We need our own unshielded Cat 6A keystone jack: an RJ45 socket that clips into a patch panel or wall plate from behind and ends a four-pair network cable. Cabling contractors buy panels and cable from us and then get the jacks elsewhere. I'm planning on 1,000,000 a year, at a factory cost of about $1.20 each.

It has to take any standard RJ45 plug (IEC 60603-7) and fit the usual keystone opening: face 14.5 x 16 mm, rear opening 19.3 mm high, wall 1.5 mm thick. Our panels put the jacks at 20 mm centres, and from the face back there's 40 mm for the jack itself before the cables start to turn. Cable is 6.5 to 7.5 mm thick with 22 to 24 AWG solid wires. It should pass Cat 6A at 500 MHz, carry power over Ethernet (57 V, 0.5 A a contact) and last 750 matings. Plugs go in with 22 N, people tug cords with 50 N, and the cable behind may see 30 N. It's for indoor use, and all moulded plastic must be V-0.

Installers work on ladders with cutters and an ordinary punch-down tool, and I don't want to sell them another one. They must be able to read the wire order on the jack, redo a jack they got wrong, and take it out of the panel with bare fingers, even with a bundle of cables lying behind it. We're a connector maker: small mouldings and metal contacts, with the rest bought in. Two limits to know about. Our presses won't fill a free-standing rib half a millimetre thick much beyond 1 mm high in a stiff-flowing resin, and any soldering goes over our one wave line.

# The design

The plug and the panel fix the front of this jack, so my freedom starts behind the socket. I measure from the middle of the nose's lower front edge, with y to the rear and z up.

**Getting eight wires into 40 mm**

A plug entering latch down needs its contacts in the socket's roof. The wires arrive from behind. Eight wire slots in one row, at the 2.6 mm pitch I need for the metal and plastic between them, would add four pitches, 10.4 mm, to the depth. The jack would then be 43 mm deep, over the limit. Side by side across the jack, eight forks 2 mm wide span 20.2 mm, over the panel's pitch. So I use two rows of four, and the wires fan out from a channel between them. The jack comes out 32.6 deep.

Something must join springs to wires. Bent metal strips running straight through would be cheapest, but the plug nests pair 4-5 inside pair 3-6 and so brings crosstalk with it. Cancelling that takes crossed tracks and small capacitor plates. I choose a four-layer FR4 board, 1.0 thick, lying over the socket and the wire rows at z 13.6. The springs hang from its front and the wire forks from its rear.

**Staying in the panel, and coming out by finger**

A fixed lug hooks over the opening's lower edge and a sprung latch catches the upper one. A separate steel clip would bend more safely, but it is another piece to make and fit a million times, so the cost aim puts the latch in the housing moulding.

The arm is 9 wide and 1.2 thick, and runs 8.7 from barb to root. The barb stands 1.0 over the panel's edge. Pressing it clear strains the root by at least 1.5 × 1.2 × 1.0 / 8.7² = 2.4%, more than PC-ABS springs back from, so the housing is polycarbonate. With a modulus of 2,300 MPa the barb needs about 14 N. A finger has to press behind the wall, 3 mm or more further back, so I expect about 30 N there and just over 3% strain. A three-sided guard behind the latch keeps cables off it.

A plug's 22 N push is held by lug and barb. If the barb took it all, 1.1 above the arm's middle, the arm would see about 13 MPa. A cord's pull goes the other way, into ribs 1.0 wide on each side that stop against the panel's back.

**Eight springs that can't stray**

The springs are 0.45 square phosphor bronze wire, plated with gold for the 750 matings. Stamped contacts would leave much of the strip as scrap. Each spring runs from its tail forward to a bow of 1.0 radius, then leans down and back at 22 degrees to its tip. Tails in one row at 1.02 pitch would leave only 0.22 between 0.8 holes, so they stand in two rows, 3.5 apart. That makes two lengths of spring, four of each.

The tips lie in a comb in the housing, in slots 0.6 wide. Our presses limit its thin polycarbonate teeth, so they are 0.9 high, and a plug lifts the tips above them. A moulded carrier under the board therefore has teeth of its own, hanging to within 0.27 of the comb's. A 0.45 wire can't pass that gap. The carrier also grips the tails during wave soldering, so it is glass-filled PBT.

**Cutting the insulation without a new tool**

Each wire is pressed into a forked blade that cuts the insulation and grips the copper. The blade is 0.46 phosphor bronze, tinned. Its slot is 0.38 wide, under the thinnest copper at 0.51 and 0.8 of the sheet's thickness, which a punch can bear. A pocket in the wire block backs the tines when thick wire spreads them. All eight blades are alike, so one progressive die makes them.

I could leave the wires to the punch-down tool alone, but then nothing keeps them down. A cap with eight cross walls holds them and stays on. To push them home with it I estimate 38 to 47 N a wire, so up to 190 N a row. Nobody does both rows at once with a thumb, and even the easiest row, at 4 × 38 = 152 N, is too much on a ladder. So every wire is punched down first, and the cap then only keeps it there. If someone still forces a row home with the cap, the load passes through blades and board to ledges in the housing: 190 N over about 13 × 0.42 mm is 35 MPa.

Two claws hold the cap by 0.35 each, and pinching two side ledges lifts them. The cap's cross walls are 0.6 thick and 3.6 high. Polycarbonate flows too stiffly for them on our presses, so the cap is PA6.

The cable snaps into an open seat at the rear. Ahead of it, a 5.8 jaw bites 0.35 to 0.85 into the jacket and takes the pull.

**Moulds and assembly**

At this volume the housing, wire block, cap and carrier are injection moulded, all in V-0 grades. The housing needs two halves and four slides, since socket, tray and side windows face different ways. The wire block needs three slides. Carrier and cap open in two halves; for that, windows under the cap's claws let the steel through. Most deep faces have 0.5 degrees of draft, and the hidden corners of the housing's tray are rounded, because polycarbonate cracks at a notch.

Springs are bent from wire. The boards are bought. Two die-cut PET labels, 13.5 × 3.6, carry the wire order, one on each side.

Assembly runs in one line:

1. Press the carrier's pegs into the board, then the springs into the carrier.
2. Press in the blades and wave-solder all sixteen tails in one pass.
3. Press the wire block over the blades.
4. Slide this unit into the housing from the rear until two hooks snap into its side windows.
5. Test, stick on the labels and add the cap.

No screw is used.

**Against the brief**

The model doesn't yet have the changes called for below: its springs still run uncrossed, its board has only its outline and holes, with no tracks, and it lacks the closer tolerance on the springs' bends, the rounded hook slits and the easier rocker necks.

- **Plug fit:** met. The socket is 11.9 wide and 6.8 high at half depth, the standard's sizes, with contacts at 1.02. Catch to stop is 6.3, against 5.89 on the plug.
- **Keystone opening:** met. The face is 14.5 × 16, and lug and ribs leave 1.7 for the 1.5 wall. From the nose's underside to the top of the sprung arm it is 19.3, the opening's height.
- **20 mm centres:** met, at 17.8 over the cap's ledges.
- **40 mm depth:** met, at 32.6.
- **Cat 6A at 500 MHz:** missed on my estimate. Near-end crosstalk is 6 dB or more short, and return loss is at its limit or below it. The springs must cross, and the board's tracks be laid out to match, before moulds are cut. First samples must then be measured and the board trimmed. It can't be sold as Cat 6A before that.
- **57 V, 0.5 A:** met on paper in springs and blades; the widths and gaps of the board's tracks are still to be worked out. Neighbouring springs and blades stand at least 0.38 apart, ample for 57 V, and the springs must keep that gap where they come to cross. Every tail is soldered, and a spring carries 0.5 / 0.2 = 2.5 A/mm². At an estimated 40 milliohms a path, eight paths lose 0.08 W.
- **750 matings:** missed on my estimate. I expect 0.9 to 1.9 N a contact, and the low end is under the 1 N I want. The springs' bends must be held closer, to lift that end without raising the other; the tolerance is still to be worked out, and the matings are then to be tested. The inside of the bow may yield slightly at the worst tolerances, which the closer bends must rule out too. A six-way telephone plug would bend the outer two springs for good; whether the jack must survive one is still to be asked of the buyer.
- **22 N push:** met, at 13 MPa in the latch, where polycarbonate yields near 60.
- **50 N tug:** to be tested with real plugs. The two shoulders offer 2.5 mm², so 20 MPa if the plug's latch bears on all of it.
- **30 N on the cable:** the panel latch sees at most 18 MPa, which polycarbonate bears. The hooks see about 27, but their slits end in sharp corners, which must be rounded and the stress there worked out. The jaw's grip on real jackets is to be tested.
- **Cable and wire sizes:** the seat's 7.5 bore and 6.0 neck suit the whole range of cable. The wires' thickness over the insulation must still be checked against the 1.2 of room behind the slots' lips. Fork grip on 22 and 24 AWG is to be tested.
- **No new tool:** to be tried on 22 AWG, with the punch-down tool first. Whether its tip can follow the wire down between the slots' lips, about 0.7 apart, is still to be checked.
- **Redoing a jack:** to be tested. The cap's thin rocker necks strain about 5% at each pinch, so I expect only a few removals. Such a strain is more than dry PA6 springs back from, and the necks must be made longer or thinner.
- **Out by finger:** to be tested; about 30 N is firm.
- **Wire order:** met, once the labels are printed.
- **V-0 mouldings:** met if the grades bought are listed as V-0 at these thin walls.
- **$1.20:** not costed; pieces, moulds and labour must be priced before release. The moulded latch, one blade for all eight places, wire springs and the single solder pass serve it.

design.py (build123d, millimetres) builds the pieces and their assembly, and ends with product, the parts list, where each made piece names the folder of its shop programs. Its other words: bodies: what moves as one, the first standing still; joins: how the copies of a body hold; joints: a tree, each at 0 in the pose drawn; after: joints that move first; holds_by: the pair that keeps a setting, or hand, or load; flexible: thin and springy; stops: copies that meet at the end of a range; order: each copy with the way it comes from, and how far; show: about six seconds of the product at work; stands: false if it is held, hung or bolted down; mounted: what a wall, door or bench holds; comes_out: pulls right out; limbs: a latch, tab or flap that bends as part of its piece; yearly: how many are made in a year; spec: the ratings, loads, sizes and flows of such a product; tools: tool points with their payload.

FILE: design.py
"""Unshielded Cat 6A keystone jack with a stuffer cap."""

from math import cos, radians, sin, tan

from build123d import *

# The jack's origin is the middle of the nose's lower front edge, and y runs to the rear. A pair is (from, to).
DRAFT, PLAY = 0.5, 0.1
RAKE = 15  # degrees by which the catches of block and cap are undercut, so that a pull draws them in

# Housing. Keystone standard: face 14.5 x 16, lug and barb for a panel 1.5 thick with an opening 19.3 to 19.4 high
NOSE_W, NOSE_H, NOSE_R = 14.5, 16.0, 0.6
BODY_W, BODY_L, BACK_Y, SEAM_Z = 16.5, 28.8, 14.1, 8.9
CATCH_Y, RIB_Y = 8.0, 9.7
CROWN_Y, CROWN_Z, CHIN_Y, CHIN_Z = 3.4, 16.3, 11.8, 2.7
GUARD_Y, GUARD_Z, GUARD_WALL, GUARD_FLOOR, GUARD_R = (16.8, 21.6), 20.1, 1.2, 17.0, 0.4
GUARD_STEP, STEP_Z = 0.1, 19.5
LUG_W, LUG = 10.0, [(6.5, 0), (7.6, -1.5), (CATCH_Y, -1.5), (CATCH_Y, 0)]
LATCH_W, LATCH_ROOT, LATCH_R, LATCH_SWING = 9.0, 16.7, 0.7, 10
LATCH_Z, LATCH_BARB = (18.1, 19.3), 20.3
LATCH_TIP = [(RIB_Y, LATCH_Z[0]), (5.6, 18.2), (5.6, 18.6), (7.8, LATCH_BARB), (CATCH_Y, LATCH_BARB), (CATCH_Y, LATCH_Z[1])]
LATCH_HEEL = [(17.8, LATCH_Z[1]), (20.8, 18.0), (GUARD_Y[1], GUARD_FLOOR)]
BADGE, BADGE_Z, RECESS = (12.0, 3.4, 0.5), 13.5, 0.15
GRIP, GRIP_GROOVE, GRIP_R = [(18.3, 16.6), (27.8, 16.6), (27.8, 19.1), (21.6, 19.1)], 0.5, 0.6
FLUTE_Y = (10.75, 13.05)
WINDOW_Y, WINDOW_Z, CORE_Z = (12.35, FLUTE_Y[1]), (11.1, 14.8), (5.0, 9.5)
CORE_X = 5.4  # floor of the cored pocket
LABEL, LABEL_R, LABEL_T, LABEL_AT, LABEL_GAP = (13.5, 3.6), 0.5, 0.1, (20.9, 13.2), 0.15

# Socket. RJ45 jack, IEC 60603-7: 11.9 x 6.8 at half depth, latch slots 6.3 and 4.06, eight contacts at 1.02
SOCKET_W, SOCKET_Z, PITCH, PINS = 12.0, (3.9, 10.8), 1.02, range(1, 9)
NOTCH_W, NOTCH_Z, KEY_W, KEY_Z = 6.3, 2.3, 4.06, (0.3, 1.15)
SHOULDER_Y, STOP_Y, STOP_Z = 1.7, 8.0, 4.8  # a plug measures 5.89 from catch to stop, and has 0.4 of end play
COMB_Y = 9.7  # clears the plug's front, which stands up to 1.45 ahead of its stop faces
PASSAGE_W, PASSAGE_Z = 6.5, (1.05, 4.05)
PLUG_NOSE_Y, PLUG_NOSE_Z = 10.5, 6.4
HOLLOW_X, HOLLOW_Z = (4.3, 7.15), (PASSAGE_Z[0], CHIN_Z + 0.1)
COMB_W, COMB_SLOT, COMB_MOUTH, MOUTH_Y, MOUTH_H, WELL_Y, WELL_Z = 8.6, 0.6, 0.9, (11.2, 11.8), 0.6, 12.3, 7.6
TOOTH_H = 0.9  # such thin teeth fill no higher, so the carrier's keeper carries the slots on upward

# Room in the housing for carrier, board and block
FRONT_WALL, ROOM_W, ROOM_Z = 1.2, 12.4, (11.2, 15.3)
SHELF_Z, CLAMP_Y, CLAMP_Z = 11.75, (4.8, 5.8), 14.75
RAIL_X, RAIL_Z, TRACK_X, LEDGE_X, LEDGE_Z, ROOF_Z = 6.5, 11.05, 7.05, 6.35, 14.8, 15.45
REBATE_Y, REBATE_Z = 27.7, 15.7
CORNER_R, RAIL_R = 0.5, 0.3  # PC cracks at a notch: half a wall in the corners, a quarter at the rails' roots
OVERTRAVEL = 0.2  # the block can go so far past its place, so that its barbs always drop in

# IDC block, for wire of 22 to 24 AWG
ROW_X, ROW_Y, SLOTS = 5.2, 21.1, (-4.7, -2.1, 2.1, 4.7)
TOWER_X, TOWER_Z, SPIKE_X, SPIKE_Z, FLANGE_Z = (3.25, 7.35), 2.75, (3.9, 6.5), 2.0, 7.75
SLOT_W, FLARE_W, FLARE_Z = (0.66, 0.76), 2.1, 3.5
SEAT_D, SEAT_Z = 1.1, 4.1
LIP, WIRE_ROOM = 0.6, 1.2  # a slot pinches the insulation only in a lip at each end
CATCH_W, BAR_Z = 1.7, (4.2, 4.65)
CATCH_DEPTH = 0.55
PANEL_Y, PANEL_Z, PANEL_DEPTH = (2.1, 6.1), (8.3, 10.7), 0.5
HOOK_Z, BARB_X, BARB_LAND = (11.3, 13.1), NOSE_W / 2, 0.25
HOOK_X, HOOK_ROOT, HOOK_SLIT, SLIT_Z = 5.6, 17.2, 1.4, 10.3
BLADE_X, POCKET, TOWER_CORE = 4.9, (0.6, 2.15), (1.4, 1.0, 3.0)
FUNNEL_W, FUNNEL_H, FUNNEL_SLANT = 1.3, 0.7, 30
CHANNEL_Y, CHANNEL_Z = 28.1, 12.0
TAIL_W, TAIL_ROOT_W, TAIL_Y, TAIL_R, TAIL_EDGE = 10.6, 12.2, (29.7, 32.6), 0.8, 0.6
TAIL_WALL, TAIL_ROOM_W = 1.05, 7.9
CABLE_D, NECK_W, NECK_Z, NECK_R, MOUTH_W = 7.5, 6.0, 5.0, 0.8, 7.4  # for cable of 6.5 to 7.5
JAW_W, JAW_BEVEL, JAW_FLARE = 5.8, 0.5, 0.5  # the jaw bites 0.35 to 0.85 into the jacket and takes the cable's pull

# Board, carrier, springs and blades
BOARD_Z, BOARD_T, BOARD_W, BOARD_Y, LEAD_Z = 13.6, 1.0, (11.0, 12.0, 13.4), (4.0, 5.5, 13.7, 14.5, 27.5), 15.05
SPRING_HOLE, BLADE_HOLE, PEG_HOLE, PEG_D, PEGS = 0.8, 1.0, 1.0, 1.1, [(-5.0, 5.8), (5.0, 5.8)]
CARRIER_Y, CARRIER_Z, GROOVE_W, FREE_GROOVE_W = (5.0, 11.3), 12.1, 0.4, 0.6
KEEPER_W, KEEPER_Y, KEEPER_Z = 8.0, 10.2, (9.3, 9.6, 10.3)  # points, shoulders and roots of its teeth; a plug lifts the tips to z 9.5
WIRE, WIRE_R, BEND_R, LEAN, BOW, TIP_Y, TAILS_Y = 0.45, 0.05, 1.0, 22, (2.7, 12.65), 10.7, (6.2, 9.7)  # square wire
PRELOAD = 4  # degrees by which a free spring opens beyond its seat in the comb
BLADE_W, BLADE_T, BLADE_L, BLADE_R, BLADE_TAIL, BLADE_POINT = 2.0, 0.46, 9.9, 0.2, 0.95, 0.5
BITE, BITE_RAMP, BITE_Y = 0.18, 0.8, (-1.2, -2.4)  # a barb on each edge, staggered so that neighbours stay apart
FORK_W, FORK_L, VEE_W, VEE_L = 0.38, 5.0, 1.0, 1.0  # for copper of 0.51 to 0.64, which comes to lie 2.6 from the fork's root
WIRING = {-1: (1, 2, 3, 6), 1: (8, 7, 4, 5)}  # the pins of the left and right row, from front to rear

# Cap, built on its thumb face
CAP_L, CAP_H, CAP_BASE, CAP_WALL, CAP_R, CAP_CHAMFER, CAP_INNER_X = 13.6, 5.4, 1.8, 0.8, 1.2, 0.5, 2.75
RELIEF_W, RELIEF_Z = 1.5, 2.4
PUSHER_T = 0.6
FINGER_W, FINGER_Z, ROCKER_W, ROCKER_Z, SLIT = 2.6, 2.5, 5.7, 3.0, 0.55
ROCKER_X, PINCH_X, PINCH_Z = 7.65, 8.9, 1.1
SHUT_OFF = 3  # degrees by which the back of a rocker's window leans, since the mould's halves shut along it
CLAW_W, CLAW_X, CLAW_Z, CLAW_SWING = 1.45, 7.0, 4.6, 9
DISH_W, DISH_DEPTH, DISH_Y, DISH_R, DISH_SLANT = 8.4, 0.4, -5.1, 4.8, 60
LIFT = 15.8  # height of the jack over the thumb face of the lifted-off cap

SLOPE, UNDERCUT, S, C = tan(radians(DRAFT)), tan(radians(RAKE)), sin(radians(LEAN)), cos(radians(LEAN))
SIDE, SHUT_SLOPE = BODY_W / 2, tan(radians(SHUT_OFF))
LAND_X, LAND_Z = (v - (BODY_L - BACK_Y) * SLOPE for v in (TRACK_X, LEDGE_Z))
SEAT_X, CABLE_Z = TOWER_X[1] - LIP, CHANNEL_Z - CABLE_D / 2
CAP_STROKE = LIFT + SPIKE_Z - CAP_BASE
PIN_AT = {n: ((n - 4.5) * PITCH, TAILS_Y[1 - n % 2]) for n in PINS}
BLADE_AT = {n: (side * BLADE_X, ROW_Y + y) for side, row in WIRING.items() for n, y in zip(row, SLOTS)}
TIP_Z = BOW[1] - BEND_R / C - (TIP_Y - BOW[0]) * S / C
COMB_Z = TIP_Z - WIRE / 2 * C


def across(y):
    """The x-z plane at y, which looks to the front."""
    return Plane.XZ.offset(-y)


def span(u, v, mode=Mode.ADD):
    """A rectangle from u[0] to u[1] and v[0] to v[1]; a single number for u is a centred width."""
    u = u if isinstance(u, tuple) else (-u / 2, u / 2)
    with Locations((sum(u) / 2, sum(v) / 2)):
        Rectangle(u[1] - u[0], v[1] - v[0], mode=mode)


def outline(*points, mode=Mode.ADD):
    """A polygon through the points, whichever way round they run."""
    area = sum(a[0] * b[1] - b[0] * a[1] for a, b in zip(points, points[1:] + points[:1]))
    Polygon(*(points if area > 0 else points[::-1]), align=None, mode=mode)


def mirrored(*half):
    """A half outline and its mirror image about u = 0."""
    return (*half, *((-u, v) for u, v in half[::-1]))


def top(y):
    """Height of the housing's top, which is drafted toward the front."""
    return CROWN_Z + (y - CROWN_Y) * SLOPE


def seam(y):
    """Height of the drafted joint between the housing's walls and the block's flange."""
    return SEAM_Z + (y - BACK_Y) * SLOPE


def tray(play=0.0):
    """The tapered track that the block slides into: rails carry the block, ledges back the board."""
    with BuildPart() as room:
        with BuildSketch(across(BODY_L)) as track:
            outline(*mirrored((RAIL_X - play, PANEL_Z[0]), (RAIL_X - play, RAIL_Z + play), (TRACK_X - play, RAIL_Z + play),
                              (TRACK_X - play, LEDGE_Z), (LEDGE_X, LEDGE_Z), (LEDGE_X, ROOF_Z)))
            for corner, radius in (((TRACK_X, RAIL_Z), RAIL_R - play), ((TRACK_X, LEDGE_Z), CORNER_R), ((LEDGE_X, ROOF_Z), CORNER_R)):
                fillet([track.vertices().sort_by_distance(place)[0] for place in mirrored(corner)], radius)
        extrude(amount=BODY_L - BACK_Y, taper=DRAFT)
    return room.part


def round_pocket(u, v, end):
    """A drafted pocket with round corners, from the back of the nose forward to y = end."""
    with BuildPart() as pocket:
        with BuildSketch(across(BACK_Y)):
            span(u, v)
        extrude(amount=BACK_Y - end, taper=DRAFT)
        fillet(pocket.edges() - pocket.edges().group_by(Axis.Y)[-1], CORNER_R)
    return pocket.part


def side_panels():
    """Three shallow pockets in each side, which run across the joint."""
    with BuildPart() as pockets:
        with BuildSketch(Plane.YZ.offset(SIDE)):
            span((ROW_Y - PANEL_Y[1], ROW_Y - PANEL_Y[0]), PANEL_Z)
            span((ROW_Y + PANEL_Y[0], ROW_Y + PANEL_Y[1]), PANEL_Z)
            span((ROW_Y - CATCH_W / 2, ROW_Y + CATCH_W / 2), (FLANGE_Z, PANEL_Z[1]))
        extrude(amount=-PANEL_DEPTH)
        mirror(about=Plane.YZ)
    return pockets.part


def socket():
    """The room for the plug's body, nose and latch."""
    with BuildPart() as room:
        with BuildSketch(across(0)):
            span(SOCKET_W, SOCKET_Z)
        extrude(amount=-COMB_Y, taper=DRAFT)
        with BuildSketch(across(STOP_Y)):  # the steps that stop the plug
            span(SOCKET_W, (SOCKET_Z[0], STOP_Z))
        extrude(amount=STOP_Y - COMB_Y, mode=Mode.SUBTRACT)
        with BuildSketch(across(STOP_Y)):
            span(NOTCH_W, (SOCKET_Z[0] + STOP_Y * SLOPE, PLUG_NOSE_Z))
        extrude(amount=STOP_Y - PLUG_NOSE_Y)
        with BuildSketch(across(0)):
            span(NOTCH_W, (NOTCH_Z, PASSAGE_Z[1]))
        extrude(amount=-SHOULDER_Y)
        with BuildSketch(Plane.YZ):
            outline((0, KEY_Z[0]), (SHOULDER_Y, KEY_Z[1]), (SHOULDER_Y, NOTCH_Z), (0, NOTCH_Z))
        extrude(amount=KEY_W / 2, both=True)
    return room.part


def hook_windows():
    """The two windows that the block's barbs spring into; their rear faces are raked."""
    inner, outer = ROOM_W / 2 - PLAY, NOSE_W / 2
    with BuildPart() as windows:
        with BuildSketch(Plane.XY.offset(WINDOW_Z[0])):
            outline((inner, WINDOW_Y[0]), (outer, WINDOW_Y[0]), (outer, WINDOW_Y[1]), (inner, WINDOW_Y[1] - (outer - inner) * UNDERCUT))
        extrude(amount=WINDOW_Z[1] - WINDOW_Z[0])
        mirror(about=Plane.YZ)
    return windows.part


def make_housing():
    with BuildPart() as housing:
        # Nose, body, and the finger guard with a fine step inside each side wall
        with BuildSketch(Plane.YZ):
            outline((0, 0), (RIB_Y, 0), (RIB_Y, top(RIB_Y)), (CROWN_Y, CROWN_Z), (0, NOSE_H))
        extrude(amount=NOSE_W / 2, both=True)
        fillet([e for e in housing.edges() if abs(e.tangent_at().Y) > 0.9], NOSE_R)
        with BuildSketch(Plane.YZ):
            outline((RIB_Y, 0), (CHIN_Y, 0), (BACK_Y, CHIN_Z), (BACK_Y, SEAM_Z), (BODY_L, seam(BODY_L)), (BODY_L, GUARD_Z),
                    (GUARD_Y[1], GUARD_Z), (GUARD_Y[0], top(GUARD_Y[0])), (RIB_Y, top(RIB_Y)))
        extrude(amount=SIDE, both=True)
        with BuildSketch(Plane.XY.offset(GUARD_Z)):
            span(BODY_W - 2 * (GUARD_WALL - GUARD_STEP), (BACK_Y, BODY_L - GUARD_WALL))
        extrude(amount=STEP_Z - GUARD_Z, mode=Mode.SUBTRACT)
        fillet(housing.edges().group_by(Axis.Z)[-1].filter_by_position(Axis.X, -NOSE_W / 2, NOSE_W / 2).sort_by(Axis.Y)[:3], GUARD_R)
        with BuildSketch(Plane.XY.offset(STEP_Z)):
            span(BODY_W - 2 * GUARD_WALL, (BACK_Y, BODY_L - GUARD_WALL))
        extrude(amount=GUARD_FLOOR - STEP_Z, taper=2 * DRAFT, mode=Mode.SUBTRACT)

        # Panel latch and fixed lug
        with BuildSketch(Plane.YZ) as latch:
            gap_top = LATCH_Z[0] - (LATCH_ROOT - RIB_Y) * SLOPE
            outline(*LATCH_TIP, *LATCH_HEEL, (GUARD_Y[1], NOSE_H), (BACK_Y, NOSE_H), (BACK_Y, top(BACK_Y)),
                    (LATCH_ROOT, top(LATCH_ROOT)), (LATCH_ROOT, gap_top))
            fillet([v for v in latch.vertices() if abs(v.X - LATCH_ROOT) < PLAY], LATCH_R)
        extrude(amount=LATCH_W / 2, both=True)
        with BuildSketch(Plane.YZ):
            outline(*LUG)
        extrude(amount=LUG_W / 2, both=True)

        # Socket and the recess over it
        add(socket(), mode=Mode.SUBTRACT)
        with BuildSketch(across(0)), Locations((0, BADGE_Z)):
            RectangleRounded(*BADGE)
        extrude(amount=-RECESS, mode=Mode.SUBTRACT)

        # Passage behind the shoulders that catch the plug's latch, and a hollow on each side of it
        with BuildSketch(across(BACK_Y)):
            span(PASSAGE_W, PASSAGE_Z)
        extrude(amount=BACK_Y - SHOULDER_Y, taper=DRAFT, mode=Mode.SUBTRACT)
        with BuildPart(mode=Mode.SUBTRACT):
            with BuildSketch(across(BACK_Y)):
                span(HOLLOW_X, HOLLOW_Z)
            extrude(amount=BACK_Y - FLUTE_Y[0], taper=DRAFT)
            add(round_pocket((HOLLOW_X[0], ROOM_W / 2), HOLLOW_Z, SHOULDER_Y))
            mirror(about=Plane.YZ)

        # Tray and the stepped room in the nose
        add(tray(), mode=Mode.SUBTRACT)
        with BuildSketch(across(BODY_L)):
            span(2 * TRACK_X, (FLANGE_Z, REBATE_Z))
        extrude(amount=BODY_L - REBATE_Y + OVERTRAVEL, mode=Mode.SUBTRACT)
        with BuildSketch(across(BACK_Y)) as hooks:
            span(2 * LAND_X, (ROOM_Z[0], LAND_Z))
            fillet(hooks.vertices().group_by(Axis.Y)[0], RAIL_R - PLAY)
            fillet(hooks.vertices().group_by(Axis.Y)[-1], CORNER_R)
        extrude(amount=BACK_Y - WINDOW_Y[0] + OVERTRAVEL, taper=DRAFT, mode=Mode.SUBTRACT)
        add(round_pocket(ROOM_W, (SHELF_Z, ROOM_Z[1]), CLAMP_Y[0]), mode=Mode.SUBTRACT)  # carrier and solder tails
        add(round_pocket(ROOM_W, (SHELF_Z, CLAMP_Z), FRONT_WALL), mode=Mode.SUBTRACT)  # the board's front edge
        for floor, end in ((WELL_Z, WELL_Y), (COMB_Z - (BACK_Y - TIP_Y) * SLOPE, FRONT_WALL)):  # well behind the comb, and springs
            with BuildSketch(across(BACK_Y)):
                span(COMB_W, (floor, BOARD_Z))
            extrude(amount=BACK_Y - end, taper=DRAFT, mode=Mode.SUBTRACT)
        with BuildSketch(Plane.YZ):  # ramp that leads the board under the roof
            outline((CLAMP_Y[0], CLAMP_Z - (BACK_Y - CLAMP_Y[0]) * SLOPE), (CLAMP_Y[1], ROOM_Z[1]), (CLAMP_Y[0], ROOM_Z[1]))
        extrude(amount=ROOM_W / 2, both=True)

        # Comb that seats the springs' tips and keeps them apart; its slots are flared to the rear and to the top
        with BuildPart():
            with BuildSketch(Plane.XY.offset(WELL_Z)):
                span(COMB_W, (COMB_Y, MOUTH_Y[1]))
                throat = COMB_SLOT / 2 + (MOUTH_Y[0] - COMB_Y) * SLOPE
                with GridLocations(PITCH, 0, len(PINS), 1):
                    outline(*mirrored((COMB_SLOT / 2, COMB_Y), (throat, MOUTH_Y[0]), (COMB_MOUTH / 2, MOUTH_Y[1])), mode=Mode.SUBTRACT)
            extrude(amount=COMB_Z + TOOTH_H - WELL_Z)
            with BuildSketch(across(COMB_Y)), GridLocations(PITCH, 0, len(PINS), 1), Locations((0, COMB_Z + TOOTH_H)):
                outline((-COMB_MOUTH / 2, 0), (0, -MOUTH_H), (COMB_MOUTH / 2, 0))
            extrude(amount=COMB_Y - BACK_Y, mode=Mode.SUBTRACT)

        # Each side: flute behind the stop rib, hook window, cored pocket, grip groove and label recess
        add([side_panels(), hook_windows()], mode=Mode.SUBTRACT)
        for side in (1, -1):
            flank = Plane.YZ.offset(side * SIDE)
            for heights, floor in (((CORE_Z[1], GUARD_Z), NOSE_W / 2), (CORE_Z, CORE_X)):
                with BuildSketch(flank):
                    span(FLUTE_Y, heights)
                extrude(amount=side * (floor - SIDE), mode=Mode.SUBTRACT)
            with BuildSketch(flank) as grip:
                outline(*GRIP)
                fillet(grip.vertices(), GRIP_R)
                offset(amount=-GRIP_GROOVE, mode=Mode.SUBTRACT)
                with Locations(LABEL_AT):
                    RectangleRounded(LABEL[0] + 2 * LABEL_GAP, LABEL[1] + 2 * LABEL_GAP, LABEL_R + LABEL_GAP)
            extrude(amount=-side * RECESS, mode=Mode.SUBTRACT)
    return housing.part


def blade_pockets(toward):
    """The eight pockets, which widen from the slots' floor toward the board (1) or the towers' tips (-1)."""
    with BuildPart() as pockets:
        with BuildSketch(Plane.XY.offset(FLANGE_Z)), Locations([(BLADE_X, ROW_Y + y) for y in SLOTS]):
            Rectangle(*POCKET)
        extrude(amount=toward * (BOARD_Z - FLANGE_Z), taper=-DRAFT)
        mirror(about=Plane.YZ)
    return pockets.part


def cable_seat():
    """The open-sided seat in the tail's outer wall, which the cable snaps into."""
    with BuildPart() as seat:
        with BuildSketch(across(TAIL_Y[1])) as keyhole:
            with Locations((0, CABLE_Z)):
                Circle(CABLE_D / 2)
            outline(*mirrored((MOUTH_W / 2, TOWER_Z), (NECK_W / 2, NECK_Z), (NECK_W / 2, CABLE_Z)))
            fillet(keyhole.vertices().filter_by_position(Axis.Y, NECK_Z, CABLE_Z - PLAY), NECK_R)
        extrude(amount=TAIL_WALL + PLAY)
    return seat.part

def make_idc_block():
    with BuildPart() as block:
        # One row of towers with its wire slots and wire seats
        with BuildSketch(Plane.YZ):
            outline((BACK_Y, FLANGE_Z), (BACK_Y, TOWER_Z), (CHANNEL_Y, TOWER_Z), (BODY_L, FLANGE_Z))
            span((ROW_Y + SLOTS[0], ROW_Y + SLOTS[1]), (SPIKE_Z, TOWER_Z))
            span((ROW_Y + SLOTS[2], ROW_Y + SLOTS[3]), (SPIKE_Z, TOWER_Z))
            with Locations([(ROW_Y + y, 0) for y in SLOTS]):
                outline(*mirrored((SLOT_W[0] / 2, FLANGE_Z), (SLOT_W[1] / 2, FLARE_Z), (FLARE_W / 2, SPIKE_Z)), mode=Mode.SUBTRACT)
        extrude(amount=TOWER_X[1])
        with BuildSketch(across(0)):
            outline((0, FLANGE_Z), (0, TOWER_Z), (TOWER_X[0], TOWER_Z), (SPIKE_X[0], SPIKE_Z), (SPIKE_X[1], SPIKE_Z),
                    (TOWER_X[1], TOWER_Z), (TOWER_X[1], FLANGE_Z))
        extrude(amount=-BODY_L, mode=Mode.INTERSECT)
        with BuildSketch(Plane.YZ.offset(SEAT_X)), Locations([(ROW_Y + y, 0) for y in SLOTS]):
            outline(*mirrored((WIRE_ROOM / 2, FLANGE_Z), (WIRE_ROOM / 2 + FLANGE_Z * SLOPE, 0)))
        extrude(amount=TOWER_X[0] + LIP - SEAT_X, mode=Mode.SUBTRACT)
        with BuildSketch(Plane.YZ.offset(SEAT_X)), Locations([(ROW_Y + y, SEAT_Z) for y in SLOTS]):
            Circle(SEAT_D / 2)
        extrude(amount=SIDE - SEAT_X, mode=Mode.SUBTRACT)

        # Middle tower: ramp, catch bar and core hole
        with BuildSketch(across(ROW_Y)):
            floor = TOWER_X[1] - CATCH_DEPTH
            outline((floor, TOWER_Z), (TOWER_X[1], TOWER_Z), (TOWER_X[1], BAR_Z[0]))
            outline((floor, BAR_Z[1] - CATCH_DEPTH * UNDERCUT), (TOWER_X[1], BAR_Z[1]), (TOWER_X[1], FLANGE_Z), (floor, FLANGE_Z))
        extrude(amount=CATCH_W / 2, both=True, mode=Mode.SUBTRACT)
        with Locations((ROW_X, ROW_Y, TOWER_Z)):
            Box(*TOWER_CORE, align=(Align.CENTER, Align.CENTER, Align.MIN), mode=Mode.SUBTRACT)
        mirror(about=Plane.YZ)

        # Flange, the base that runs in the tray, the end plate, and draft on the front end
        with BuildSketch(Plane.YZ):
            outline((BACK_Y, FLANGE_Z), (BODY_L, FLANGE_Z), (BODY_L, seam(BODY_L) - PLAY), (BACK_Y, SEAM_Z - PLAY))
        extrude(amount=SIDE, both=True)
        add(split(tray(PLAY), Plane.XY.offset(BOARD_Z), Keep.BOTTOM, mode=Mode.PRIVATE))
        with BuildSketch(across(BODY_L)):
            span(2 * (TRACK_X - PLAY), (FLANGE_Z, REBATE_Z - PLAY))
        extrude(amount=BODY_L - REBATE_Y)
        with BuildSketch(Plane.YZ):
            front = BACK_Y + OVERTRAVEL
            outline((BACK_Y, SPIKE_Z), (front + (HOOK_Z[0] - SPIKE_Z) * SLOPE, SPIKE_Z), (front, HOOK_Z[0]), (BACK_Y, HOOK_Z[0]))
        extrude(amount=SIDE, both=True, mode=Mode.SUBTRACT)

        # A slit frees each front corner of the base as a hook, whose barb springs into the housing's window;
        # its V floor leads the front blade into its pocket, which is closed all round the fork
        with BuildPart(mode=Mode.SUBTRACT):
            with BuildSketch(across(HOOK_ROOT)):
                inner = HOOK_X - HOOK_SLIT
                outline((inner, BOARD_Z), (inner, SLIT_Z), (BLADE_X, SLIT_Z - FUNNEL_H), (HOOK_X, SLIT_Z), (HOOK_X, BOARD_Z))
                span((HOOK_X, SIDE), (SLIT_Z, HOOK_Z[0]))
            extrude(amount=HOOK_ROOT - BACK_Y)
            mirror(about=Plane.YZ)
        with BuildPart():
            flank, catch = LAND_X - PLAY, WINDOW_Y[1] - PLAY / 2
            with BuildSketch(Plane.XY.offset(HOOK_Z[0])):
                span((HOOK_X, flank), (WINDOW_Y[0], BACK_Y))
            extrude(amount=BOARD_Z - HOOK_Z[0])
            with BuildSketch(Plane.XY.offset(HOOK_Z[0])):
                outline((flank, WINDOW_Y[0]), (BARB_X, catch - BARB_LAND), (BARB_X, catch), (flank, catch - (BARB_X - flank) * UNDERCUT))
            extrude(amount=HOOK_Z[1] - HOOK_Z[0])
            mirror(about=Plane.YZ)

        # Tail with the cable seat, cored from both sides, and the cable channel
        with BuildPart() as tail:
            with BuildSketch(Plane.XY.offset(TOWER_Z)) as plan:
                outline(*mirrored((TAIL_ROOT_W / 2, CHANNEL_Y), (TAIL_ROOT_W / 2, BODY_L), (TAIL_W / 2, TAIL_Y[0]), (TAIL_W / 2, TAIL_Y[1])))
                fillet(plan.vertices().group_by(Axis.Y)[-1], TAIL_R)
            extrude(amount=REBATE_Z - PLAY - TOWER_Z)
            fillet(tail.edges().group_by(Axis.Z)[0].filter_by_position(Axis.Y, TAIL_Y[0], TAIL_Y[1]), TAIL_EDGE)
        tail_room = (CHANNEL_Y + TAIL_WALL, TAIL_Y[1] - TAIL_WALL)
        with BuildSketch(Plane.XY.offset(TOWER_Z)):
            span(2 * TOWER_X[0], (FLUTE_Y[1], CHANNEL_Y))
            span(TAIL_ROOM_W, tail_room)
        extrude(amount=CHANNEL_Z - TOWER_Z, taper=DRAFT, mode=Mode.SUBTRACT)
        with BuildSketch(Plane.XY.offset(REBATE_Z)):
            span(TAIL_ROOM_W, tail_room)
        extrude(amount=BOARD_Z - REBATE_Z, taper=DRAFT, mode=Mode.SUBTRACT)
        add([cable_seat(), side_panels()], mode=Mode.SUBTRACT)

        # The tail's inner wall is the jaw: a notch narrower than the cable, bevelled behind and square against the pull
        for y, width in ((CHANNEL_Y - PLAY, JAW_W), (tail_room[0] - JAW_BEVEL, JAW_W), (tail_room[0] + PLAY, JAW_W + 2 * JAW_BEVEL)):
            with BuildSketch(across(y)):
                with Locations((0, CABLE_Z)):
                    Circle(width / 2)
                outline(*mirrored((width / 2 + JAW_FLARE, TOWER_Z), (width / 2, CABLE_Z)))
        loft(ruled=True, mode=Mode.SUBTRACT)

        # Blade pockets, each with a funnel for the fork
        add([blade_pockets(1), blade_pockets(-1)], mode=Mode.SUBTRACT)
        with BuildSketch(Plane.XY.offset(BOARD_Z)), Locations(*BLADE_AT.values()):
            Rectangle(FUNNEL_W, POCKET[1])
        extrude(amount=-FUNNEL_H, taper=FUNNEL_SLANT, mode=Mode.SUBTRACT)
    return block.part


def rocker_window():
    """The window behind the right rocker and the slit at each end of it; its back leans in line with the claw's tip."""
    with BuildPart() as window:
        with BuildSketch(across(0)):
            back = [(CLAW_X - (CLAW_Z - z) * SHUT_SLOPE, z) for z in (ROCKER_Z, 0)]
            outline(*back, (SIDE + ROCKER_Z * SHUT_SLOPE, 0), (SIDE, ROCKER_Z))
        extrude(amount=ROCKER_W / 2 + SLIT, both=True)
        with BuildSketch():
            span((ROCKER_X, PINCH_X), (-ROCKER_W / 2, ROCKER_W / 2))
        extrude(amount=ROCKER_Z, mode=Mode.SUBTRACT)
    return window.part


def make_cap():
    with BuildPart() as cap:
        # Base with its thumb dish
        with BuildSketch():
            Rectangle(BODY_W, CAP_L)
        extrude(amount=CAP_BASE)
        chamfer(cap.edges().filter_by(Axis.Y).group_by(Axis.Z)[0], CAP_CHAMFER)
        with BuildPart(mode=Mode.SUBTRACT):
            radius = DISH_W**2 / (8 * DISH_DEPTH) + DISH_DEPTH / 2
            with BuildSketch(), Locations((0, CAP_L / 2)):
                SlotOverall(CAP_L - 2 * DISH_Y, 2 * DISH_R, rotation=90)
            extrude(amount=CAP_BASE, taper=DISH_SLANT)
            with BuildSketch(across(0)), Locations((0, DISH_DEPTH - radius)):
                Circle(radius)
            extrude(amount=CAP_L, both=True, mode=Mode.INTERSECT)

        # Four walls that straddle the tower rows, and between them eight wire pushers, relieved for the blades
        outer = SIDE - CAP_WALL / 2
        with BuildSketch(Plane.XY.offset(CAP_BASE)), Locations([(x, 0) for x in (-outer, -CAP_INNER_X, CAP_INNER_X, outer)]):
            Rectangle(CAP_WALL, CAP_L)
        extrude(amount=CAP_H - CAP_BASE, taper=DRAFT)
        fillet(cap.edges().group_by(Axis.Z)[-1].filter_by(Axis.X), CAP_R)
        with BuildPart():
            with BuildSketch(Plane.XY.offset(CAP_BASE)), Locations([(side * ROW_X, y) for side in (1, -1) for y in SLOTS]):
                Rectangle(outer - CAP_INNER_X, PUSHER_T)
            extrude(amount=CAP_H - CAP_BASE, taper=DRAFT)
            with BuildSketch(across(0)), Locations((ROW_X, CAP_H), (-ROW_X, CAP_H)):
                SlotOverall(2 * (CAP_H - RELIEF_Z), RELIEF_W, rotation=90)
            extrude(amount=CAP_L, both=True, mode=Mode.SUBTRACT)

        # A rocker in each outer wall: pinching its ledge lifts its claw
        with BuildPart(mode=Mode.SUBTRACT):
            with BuildSketch(Plane.XY.offset(FINGER_Z)):
                span((SIDE - CAP_WALL, SIDE), (-FINGER_W / 2 - SLIT, FINGER_W / 2 + SLIT))
                span((ROCKER_X, SIDE), (-FINGER_W / 2, FINGER_W / 2), Mode.SUBTRACT)
            extrude(amount=CAP_H - FINGER_Z)
            add(rocker_window())
            mirror(about=Plane.YZ)
        with BuildPart():
            with BuildSketch(across(0)) as ledge:
                span((ROCKER_X, PINCH_X), (0, PINCH_Z))
                fillet(ledge.vertices().sort_by_distance((PINCH_X, 0))[0], CAP_CHAMFER)
            extrude(amount=ROCKER_W / 2, both=True)
            with BuildSketch(across(0)):
                outline((CLAW_X, CLAW_Z), (ROCKER_X, CLAW_Z + (ROCKER_X - CLAW_X) * UNDERCUT), (ROCKER_X, CAP_H), (SIDE - CAP_WALL, CAP_H))
            extrude(amount=CLAW_W / 2, both=True)
            mirror(about=Plane.YZ)
    return cap.part


def board_outline():
    """The corners of the board: a narrow front for the nose, clipped to clear its round corners, and a wide rear for the tray."""
    tip, front, rear = (w / 2 for w in BOARD_W)
    return mirrored(*zip((tip, front, front, rear, rear), BOARD_Y))


def make_board():
    with BuildPart() as board:
        with BuildSketch():
            outline(*board_outline())
            for places, d in ((PIN_AT.values(), SPRING_HOLE), (BLADE_AT.values(), BLADE_HOLE), (PEGS, PEG_HOLE)):
                with Locations(*places):
                    Circle(d / 2, mode=Mode.SUBTRACT)
        extrude(amount=BOARD_T)
    return board.part


def back_leg(y, lift=0.0):
    """Height at y of a spring's back leg, or of a line that far over it."""
    return BOW[1] + (BEND_R + lift) / C - (y - BOW[0]) * S / C


def make_carrier():
    with BuildPart() as carrier:
        with BuildSketch(Plane.XY.offset(CARRIER_Z)):
            span(BOARD_W[1], CARRIER_Y)
        extrude(amount=BOARD_Z - CARRIER_Z)
        with BuildSketch(Plane.XY.offset(BOARD_Z)), Locations(PEGS):
            Circle(PEG_D / 2)
        extrude(amount=BOARD_T)
        chamfer(carrier.edges().group_by(Axis.Z)[-1], 2 * PLAY)

        # The keeper's teeth hang over those of the housing's comb, nearer than a wire is thick, so that no tip can leave its slot
        with BuildSketch(across(KEEPER_Y)):
            span(KEEPER_W, (KEEPER_Z[-1], CARRIER_Z))
            with GridLocations(PITCH, 0, len(PINS) - 1, 1):
                outline(*mirrored(*zip(((PITCH - slot) / 2 for slot in (COMB_MOUTH, COMB_SLOT, COMB_SLOT)), KEEPER_Z)))
        extrude(amount=KEEPER_Y - CARRIER_Y[1])

        # Each spring's tail and knee are pressed into a groove with a saddle
        half, front = GROOVE_W / 2, CARRIER_Y[0]
        for x, y in PIN_AT.values():
            knee = (y - half, back_leg(y - half, half))
            with BuildSketch(Plane.YZ.offset(x)) as groove:
                outline((BOW[0], WELL_Z), (y + half, WELL_Z), (y + half, LEAD_Z), (y - half, LEAD_Z), knee, (BOW[0], back_leg(BOW[0], half)))
                fillet(groove.vertices().sort_by_distance(knee)[0], BEND_R - half)
            extrude(amount=half, both=True, mode=Mode.SUBTRACT)

        # A long spring's back leg moves freely in a wider one
        with BuildSketch(*[Plane.YZ.offset(PIN_AT[n][0]) for n in PINS[1::2]]):
            outline((front, WELL_Z), *((y, back_leg(y, WIRE)) for y in (front, TAILS_Y[1])))
        extrude(amount=FREE_GROOVE_W / 2, both=True, mode=Mode.SUBTRACT)
    return carrier.part


def spring(tail_y):
    """A contact spring: solder tail, back leg, bow and contact leg."""
    y, z = BOW
    upper, lower = (y + BEND_R * S, z + BEND_R * C), (y - BEND_R * S, z - BEND_R * C)
    with BuildPart() as wire:
        with BuildLine(Plane.YZ):
            FilletPolyline((tail_y, LEAD_Z), (tail_y, back_leg(tail_y)), upper, radius=BEND_R)
            ThreePointArc(upper, (y - BEND_R, z), lower)
            Line(lower, (TIP_Y, TIP_Z))
        with BuildSketch(Plane.XY.offset(LEAD_Z)), Locations((0, tail_y)):
            RectangleRounded(WIRE, WIRE, WIRE_R)
        sweep()
    return wire.part


def make_short_spring():
    return spring(TAILS_Y[0])


def make_long_spring():
    return spring(TAILS_Y[1])


def blade_outline():
    """The corners of a blade: its barbs bite into the pocket, its shoulders, on y = 0, bear on the board, and its tail is pressed in."""
    edge, tail = BLADE_W / 2, BLADE_TAIL / 2
    right, left = ([(edge, -BLADE_L), (edge, y - BITE_RAMP), (edge + BITE, y), (edge, y + BITE), (edge, 0),
                    (tail, 0), (tail, BOARD_T), (BLADE_POINT / 2, LEAD_Z - BOARD_Z)] for y in BITE_Y)
    return (*right, *((-x, y) for x, y in left[::-1]))


def blade_radius(x, y):
    """The radius at a blade's corner; the tail's root is sharp, so that the shoulders lie flat."""
    return 0 if abs(x) < BLADE_TAIL and abs(y) < PLAY else BLADE_R


def fork_outline():
    """The V mouth that cuts the insulation, and the slot that grips the copper; the pocket backs the spread tines."""
    return mirrored((VEE_W / 2, -BLADE_L - VEE_L), (VEE_W / 2, -BLADE_L), (FORK_W / 2, VEE_L - BLADE_L), (FORK_W / 2, FORK_L - BLADE_L))


def make_blade():
    with BuildPart() as blade:
        with BuildSketch() as flat:
            outline(*blade_outline())
            fillet([v for v in flat.vertices() if blade_radius(v.X, v.Y)], BLADE_R)
            outline(*fork_outline(), mode=Mode.SUBTRACT)
            with Locations((0, FORK_L - BLADE_L)):
                Circle(FORK_W / 2, mode=Mode.SUBTRACT)
        extrude(amount=BLADE_T)
    return blade.part


def make_label():
    with BuildPart() as label:
        with BuildSketch():
            RectangleRounded(*LABEL, LABEL_R)
        extrude(amount=LABEL_T)
    return label.part


if __name__ == "__main__":
    jack, upright = Location((0, 0, LIFT)), Rot(Z=90) * Rot(X=90) * Pos(Z=-BLADE_T / 2)
    short, long, blade, label = make_short_spring(), make_long_spring(), make_blade(), make_label()
    assembly = Compound(children=[
        jack * make_housing(),  # Housing-1
        jack * make_idc_block(),  # IDC block-1
        jack * Pos(Z=BOARD_Z) * make_board(),  # Board-1
        jack * make_carrier(),  # Carrier-1
        *[jack * Pos(X=PIN_AT[n][0]) * short for n in PINS[::2]],  # Short spring
        *[jack * Pos(X=PIN_AT[n][0]) * long for n in PINS[1::2]],  # Long spring
        *[jack * Pos(*BLADE_AT[n], BOARD_Z) * upright * blade for n in PINS],  # IDC blade
        *[jack * Pos(side * (SIDE - RECESS), *LABEL_AT) * Rot(Z=side * 90) * Rot(X=90) * label for side in (1, -1)],  # Label
        Location((0, ROW_Y, 0)) * make_cap(),  # Cap-1
    ])

SPRINGS = [f"{kind} spring-{k}" for kind in ("Short", "Long") for k in range(1, 5)]
BLADES = [f"IDC blade-{n}" for n in PINS]
CLAWS = {"right claw": 1, "left claw": -1}
SPREAD, SHUT = dict.fromkeys(CLAWS, CLAW_SWING), dict.fromkeys(CLAWS, 0)  # spread by the ramps going on, by a pinch coming off
AT_RAMP, AT_BAR = (LIFT + z - CAP_H for z in (TOWER_Z, BAR_Z[0]))  # where on the cap's stroke its claws reach them
product = {
    "name": "Cat 6A UTP keystone jack",
    "yearly": 1000000,
    "pieces": {
        # PC, since the panel latch bends further than PC-ABS springs back from
        "Housing": {"folder": "housing", "material": "PC V0", "finish": "#aeaca7 plastic"},
        "IDC block": {"folder": "idc_block", "material": "PC V0", "finish": "#aeaca7 plastic"},
        "Cap": {"folder": "cap", "material": "PA6 V0", "finish": "#0f82f5 plastic"},
        "Board": {"folder": "board", "material": "FR4", "finish": "green plastic"},
        # Glass-filled, since it is on the board when the tails are wave-soldered
        "Carrier": {"folder": "carrier", "material": "PBT-GF30 V0", "finish": "black plastic"},
        "Short spring": {"folder": "short_spring", "material": "phosphor bronze", "finish": "gold", "flexible": True},
        "Long spring": {"folder": "long_spring", "material": "phosphor bronze", "finish": "gold", "flexible": True},
        "IDC blade": {"folder": "idc_blade", "material": "phosphor bronze", "finish": "tin"},
        "Label": {"folder": "label", "material": "PET", "finish": "white plastic"},
    },
    "bodies": {"jack": ["Housing-1"], "cap": ["Cap-1"]},
    "joins": [["IDC block-1", "Housing-1", "snap"], ["Label-1", "Housing-1", "glue"], ["Label-2", "Housing-1", "glue"],
              ["Carrier-1", "Board-1", "press"], *[[contact, "Carrier-1", "press"] for contact in SPRINGS],
              *[[contact, "IDC block-1", "press"] for contact in BLADES[1:-1]],  # a front blade has one barb in a hook's slit
              *[[contact, "Board-1", "solder"] for contact in SPRINGS + BLADES]],
    "joints": [{"name": "cap", "type": "slide", "on": "jack", "moves": "cap", "at": [0, ROW_Y, LIFT + TOWER_Z], "axis": [0, 0, 1],
                "range": [0, CAP_STROKE], "after": SPREAD, "comes_out": True, "holds_by": ["Cap-1", "IDC block-1"]}],
    "stops": [{"joint": "cap", "at": CAP_STROKE, "between": ["Cap-1", "IDC block-1"]}],
    "limbs": [{"name": "latch", "of": "Housing-1", "at": [0, LATCH_ROOT, LIFT + sum(LATCH_Z) / 2], "axis": [1, 0, 0], "range": [0, LATCH_SWING],
               "box": [[-LATCH_W / 2 - PLAY, CROWN_Y, GUARD_FLOOR], [LATCH_W / 2 + PLAY, LATCH_ROOT - LATCH_R, GUARD_Z + 1]]},
              *[{"name": name, "of": "Cap-1", "at": [side * (ROCKER_X + SIDE) / 2, ROW_Y, CAP_BASE], "axis": [0, side, 0], "range": [0, CLAW_SWING],
                 "box": [[side * (CLAW_X - PLAY / 2), -FINGER_W / 2 - PLAY, CAP_BASE], [side * PINCH_X, FINGER_W / 2 + PLAY, CAP_H + PLAY]]}
                for name, side in CLAWS.items()]],
    "order": [{"put": ["Housing-1"]},
              {"group": "insert", "steps": [{"put": ["Board-1"]},
                                            *[{"put": copies, "from": [0, 0, -1], "travel": 15} for copies in (["Carrier-1"], SPRINGS, BLADES, ["IDC block-1"])]]},
              {"put": ["@insert"], "from": [0, 1, 0], "travel": 30},
              {"put": ["Label-1"], "from": [1, 0, 0], "travel": 5},
              {"put": ["Label-2"], "from": [-1, 0, 0], "travel": 5},
              {"put": ["Cap-1"], "from": [0, 0, -1], "travel": 10}],
    "show": [{"move": move, "seconds": seconds} for move, seconds in (
        ({"cap": AT_RAMP}, 1.5), ({"cap": AT_BAR, **SPREAD}, 0.5), ({"cap": CAP_STROKE}, 0.3), (SHUT, 0.2),
        ({"latch": LATCH_SWING}, 1), ({"latch": 0}, 0.5),
        (SPREAD, 0.5), ({"cap": AT_RAMP}, 0.5), ({"cap": 0, **SHUT}, 1))],
    "stands": False, "mounted": ["Housing-1"],
    "spec": {"mates": [["Housing-1", "RJ45 jack"], ["Housing-1", "keystone jack"]],
             "swap": {"pull": [0, 1, 0], "grip": "Housing-1", "release": "latch", "tools": False},
             # The amps are each contact's rating. Volts and watts are those of use: the highest supply of power over Ethernet,
             # and the loss in all eight paths at its 0.5 A
             "amps": {"Short spring-1": 1.5, "Long spring-1": 1.5, "IDC blade-1": 1.5}, "volts": 57, "watts": 0.1, "grams": 6.5,
             # Brief loads: a plug pushed in, its cord pulled against the catch, and a pull on the cable
             "loads": [{"on": "Housing-1", "newtons": 22, "way": [0, 1, 0], "at": [0, STOP_Y, LIFT + WELL_Z]},
                       {"on": "Housing-1", "newtons": 50, "way": [0, -1, 0], "at": [0, SHOULDER_Y, LIFT + NOTCH_Z]},
                       {"on": "IDC block-1", "newtons": 30, "way": [0, 1, 0], "at": [0, TAIL_Y[1], LIFT + CHANNEL_Z]}]},
}
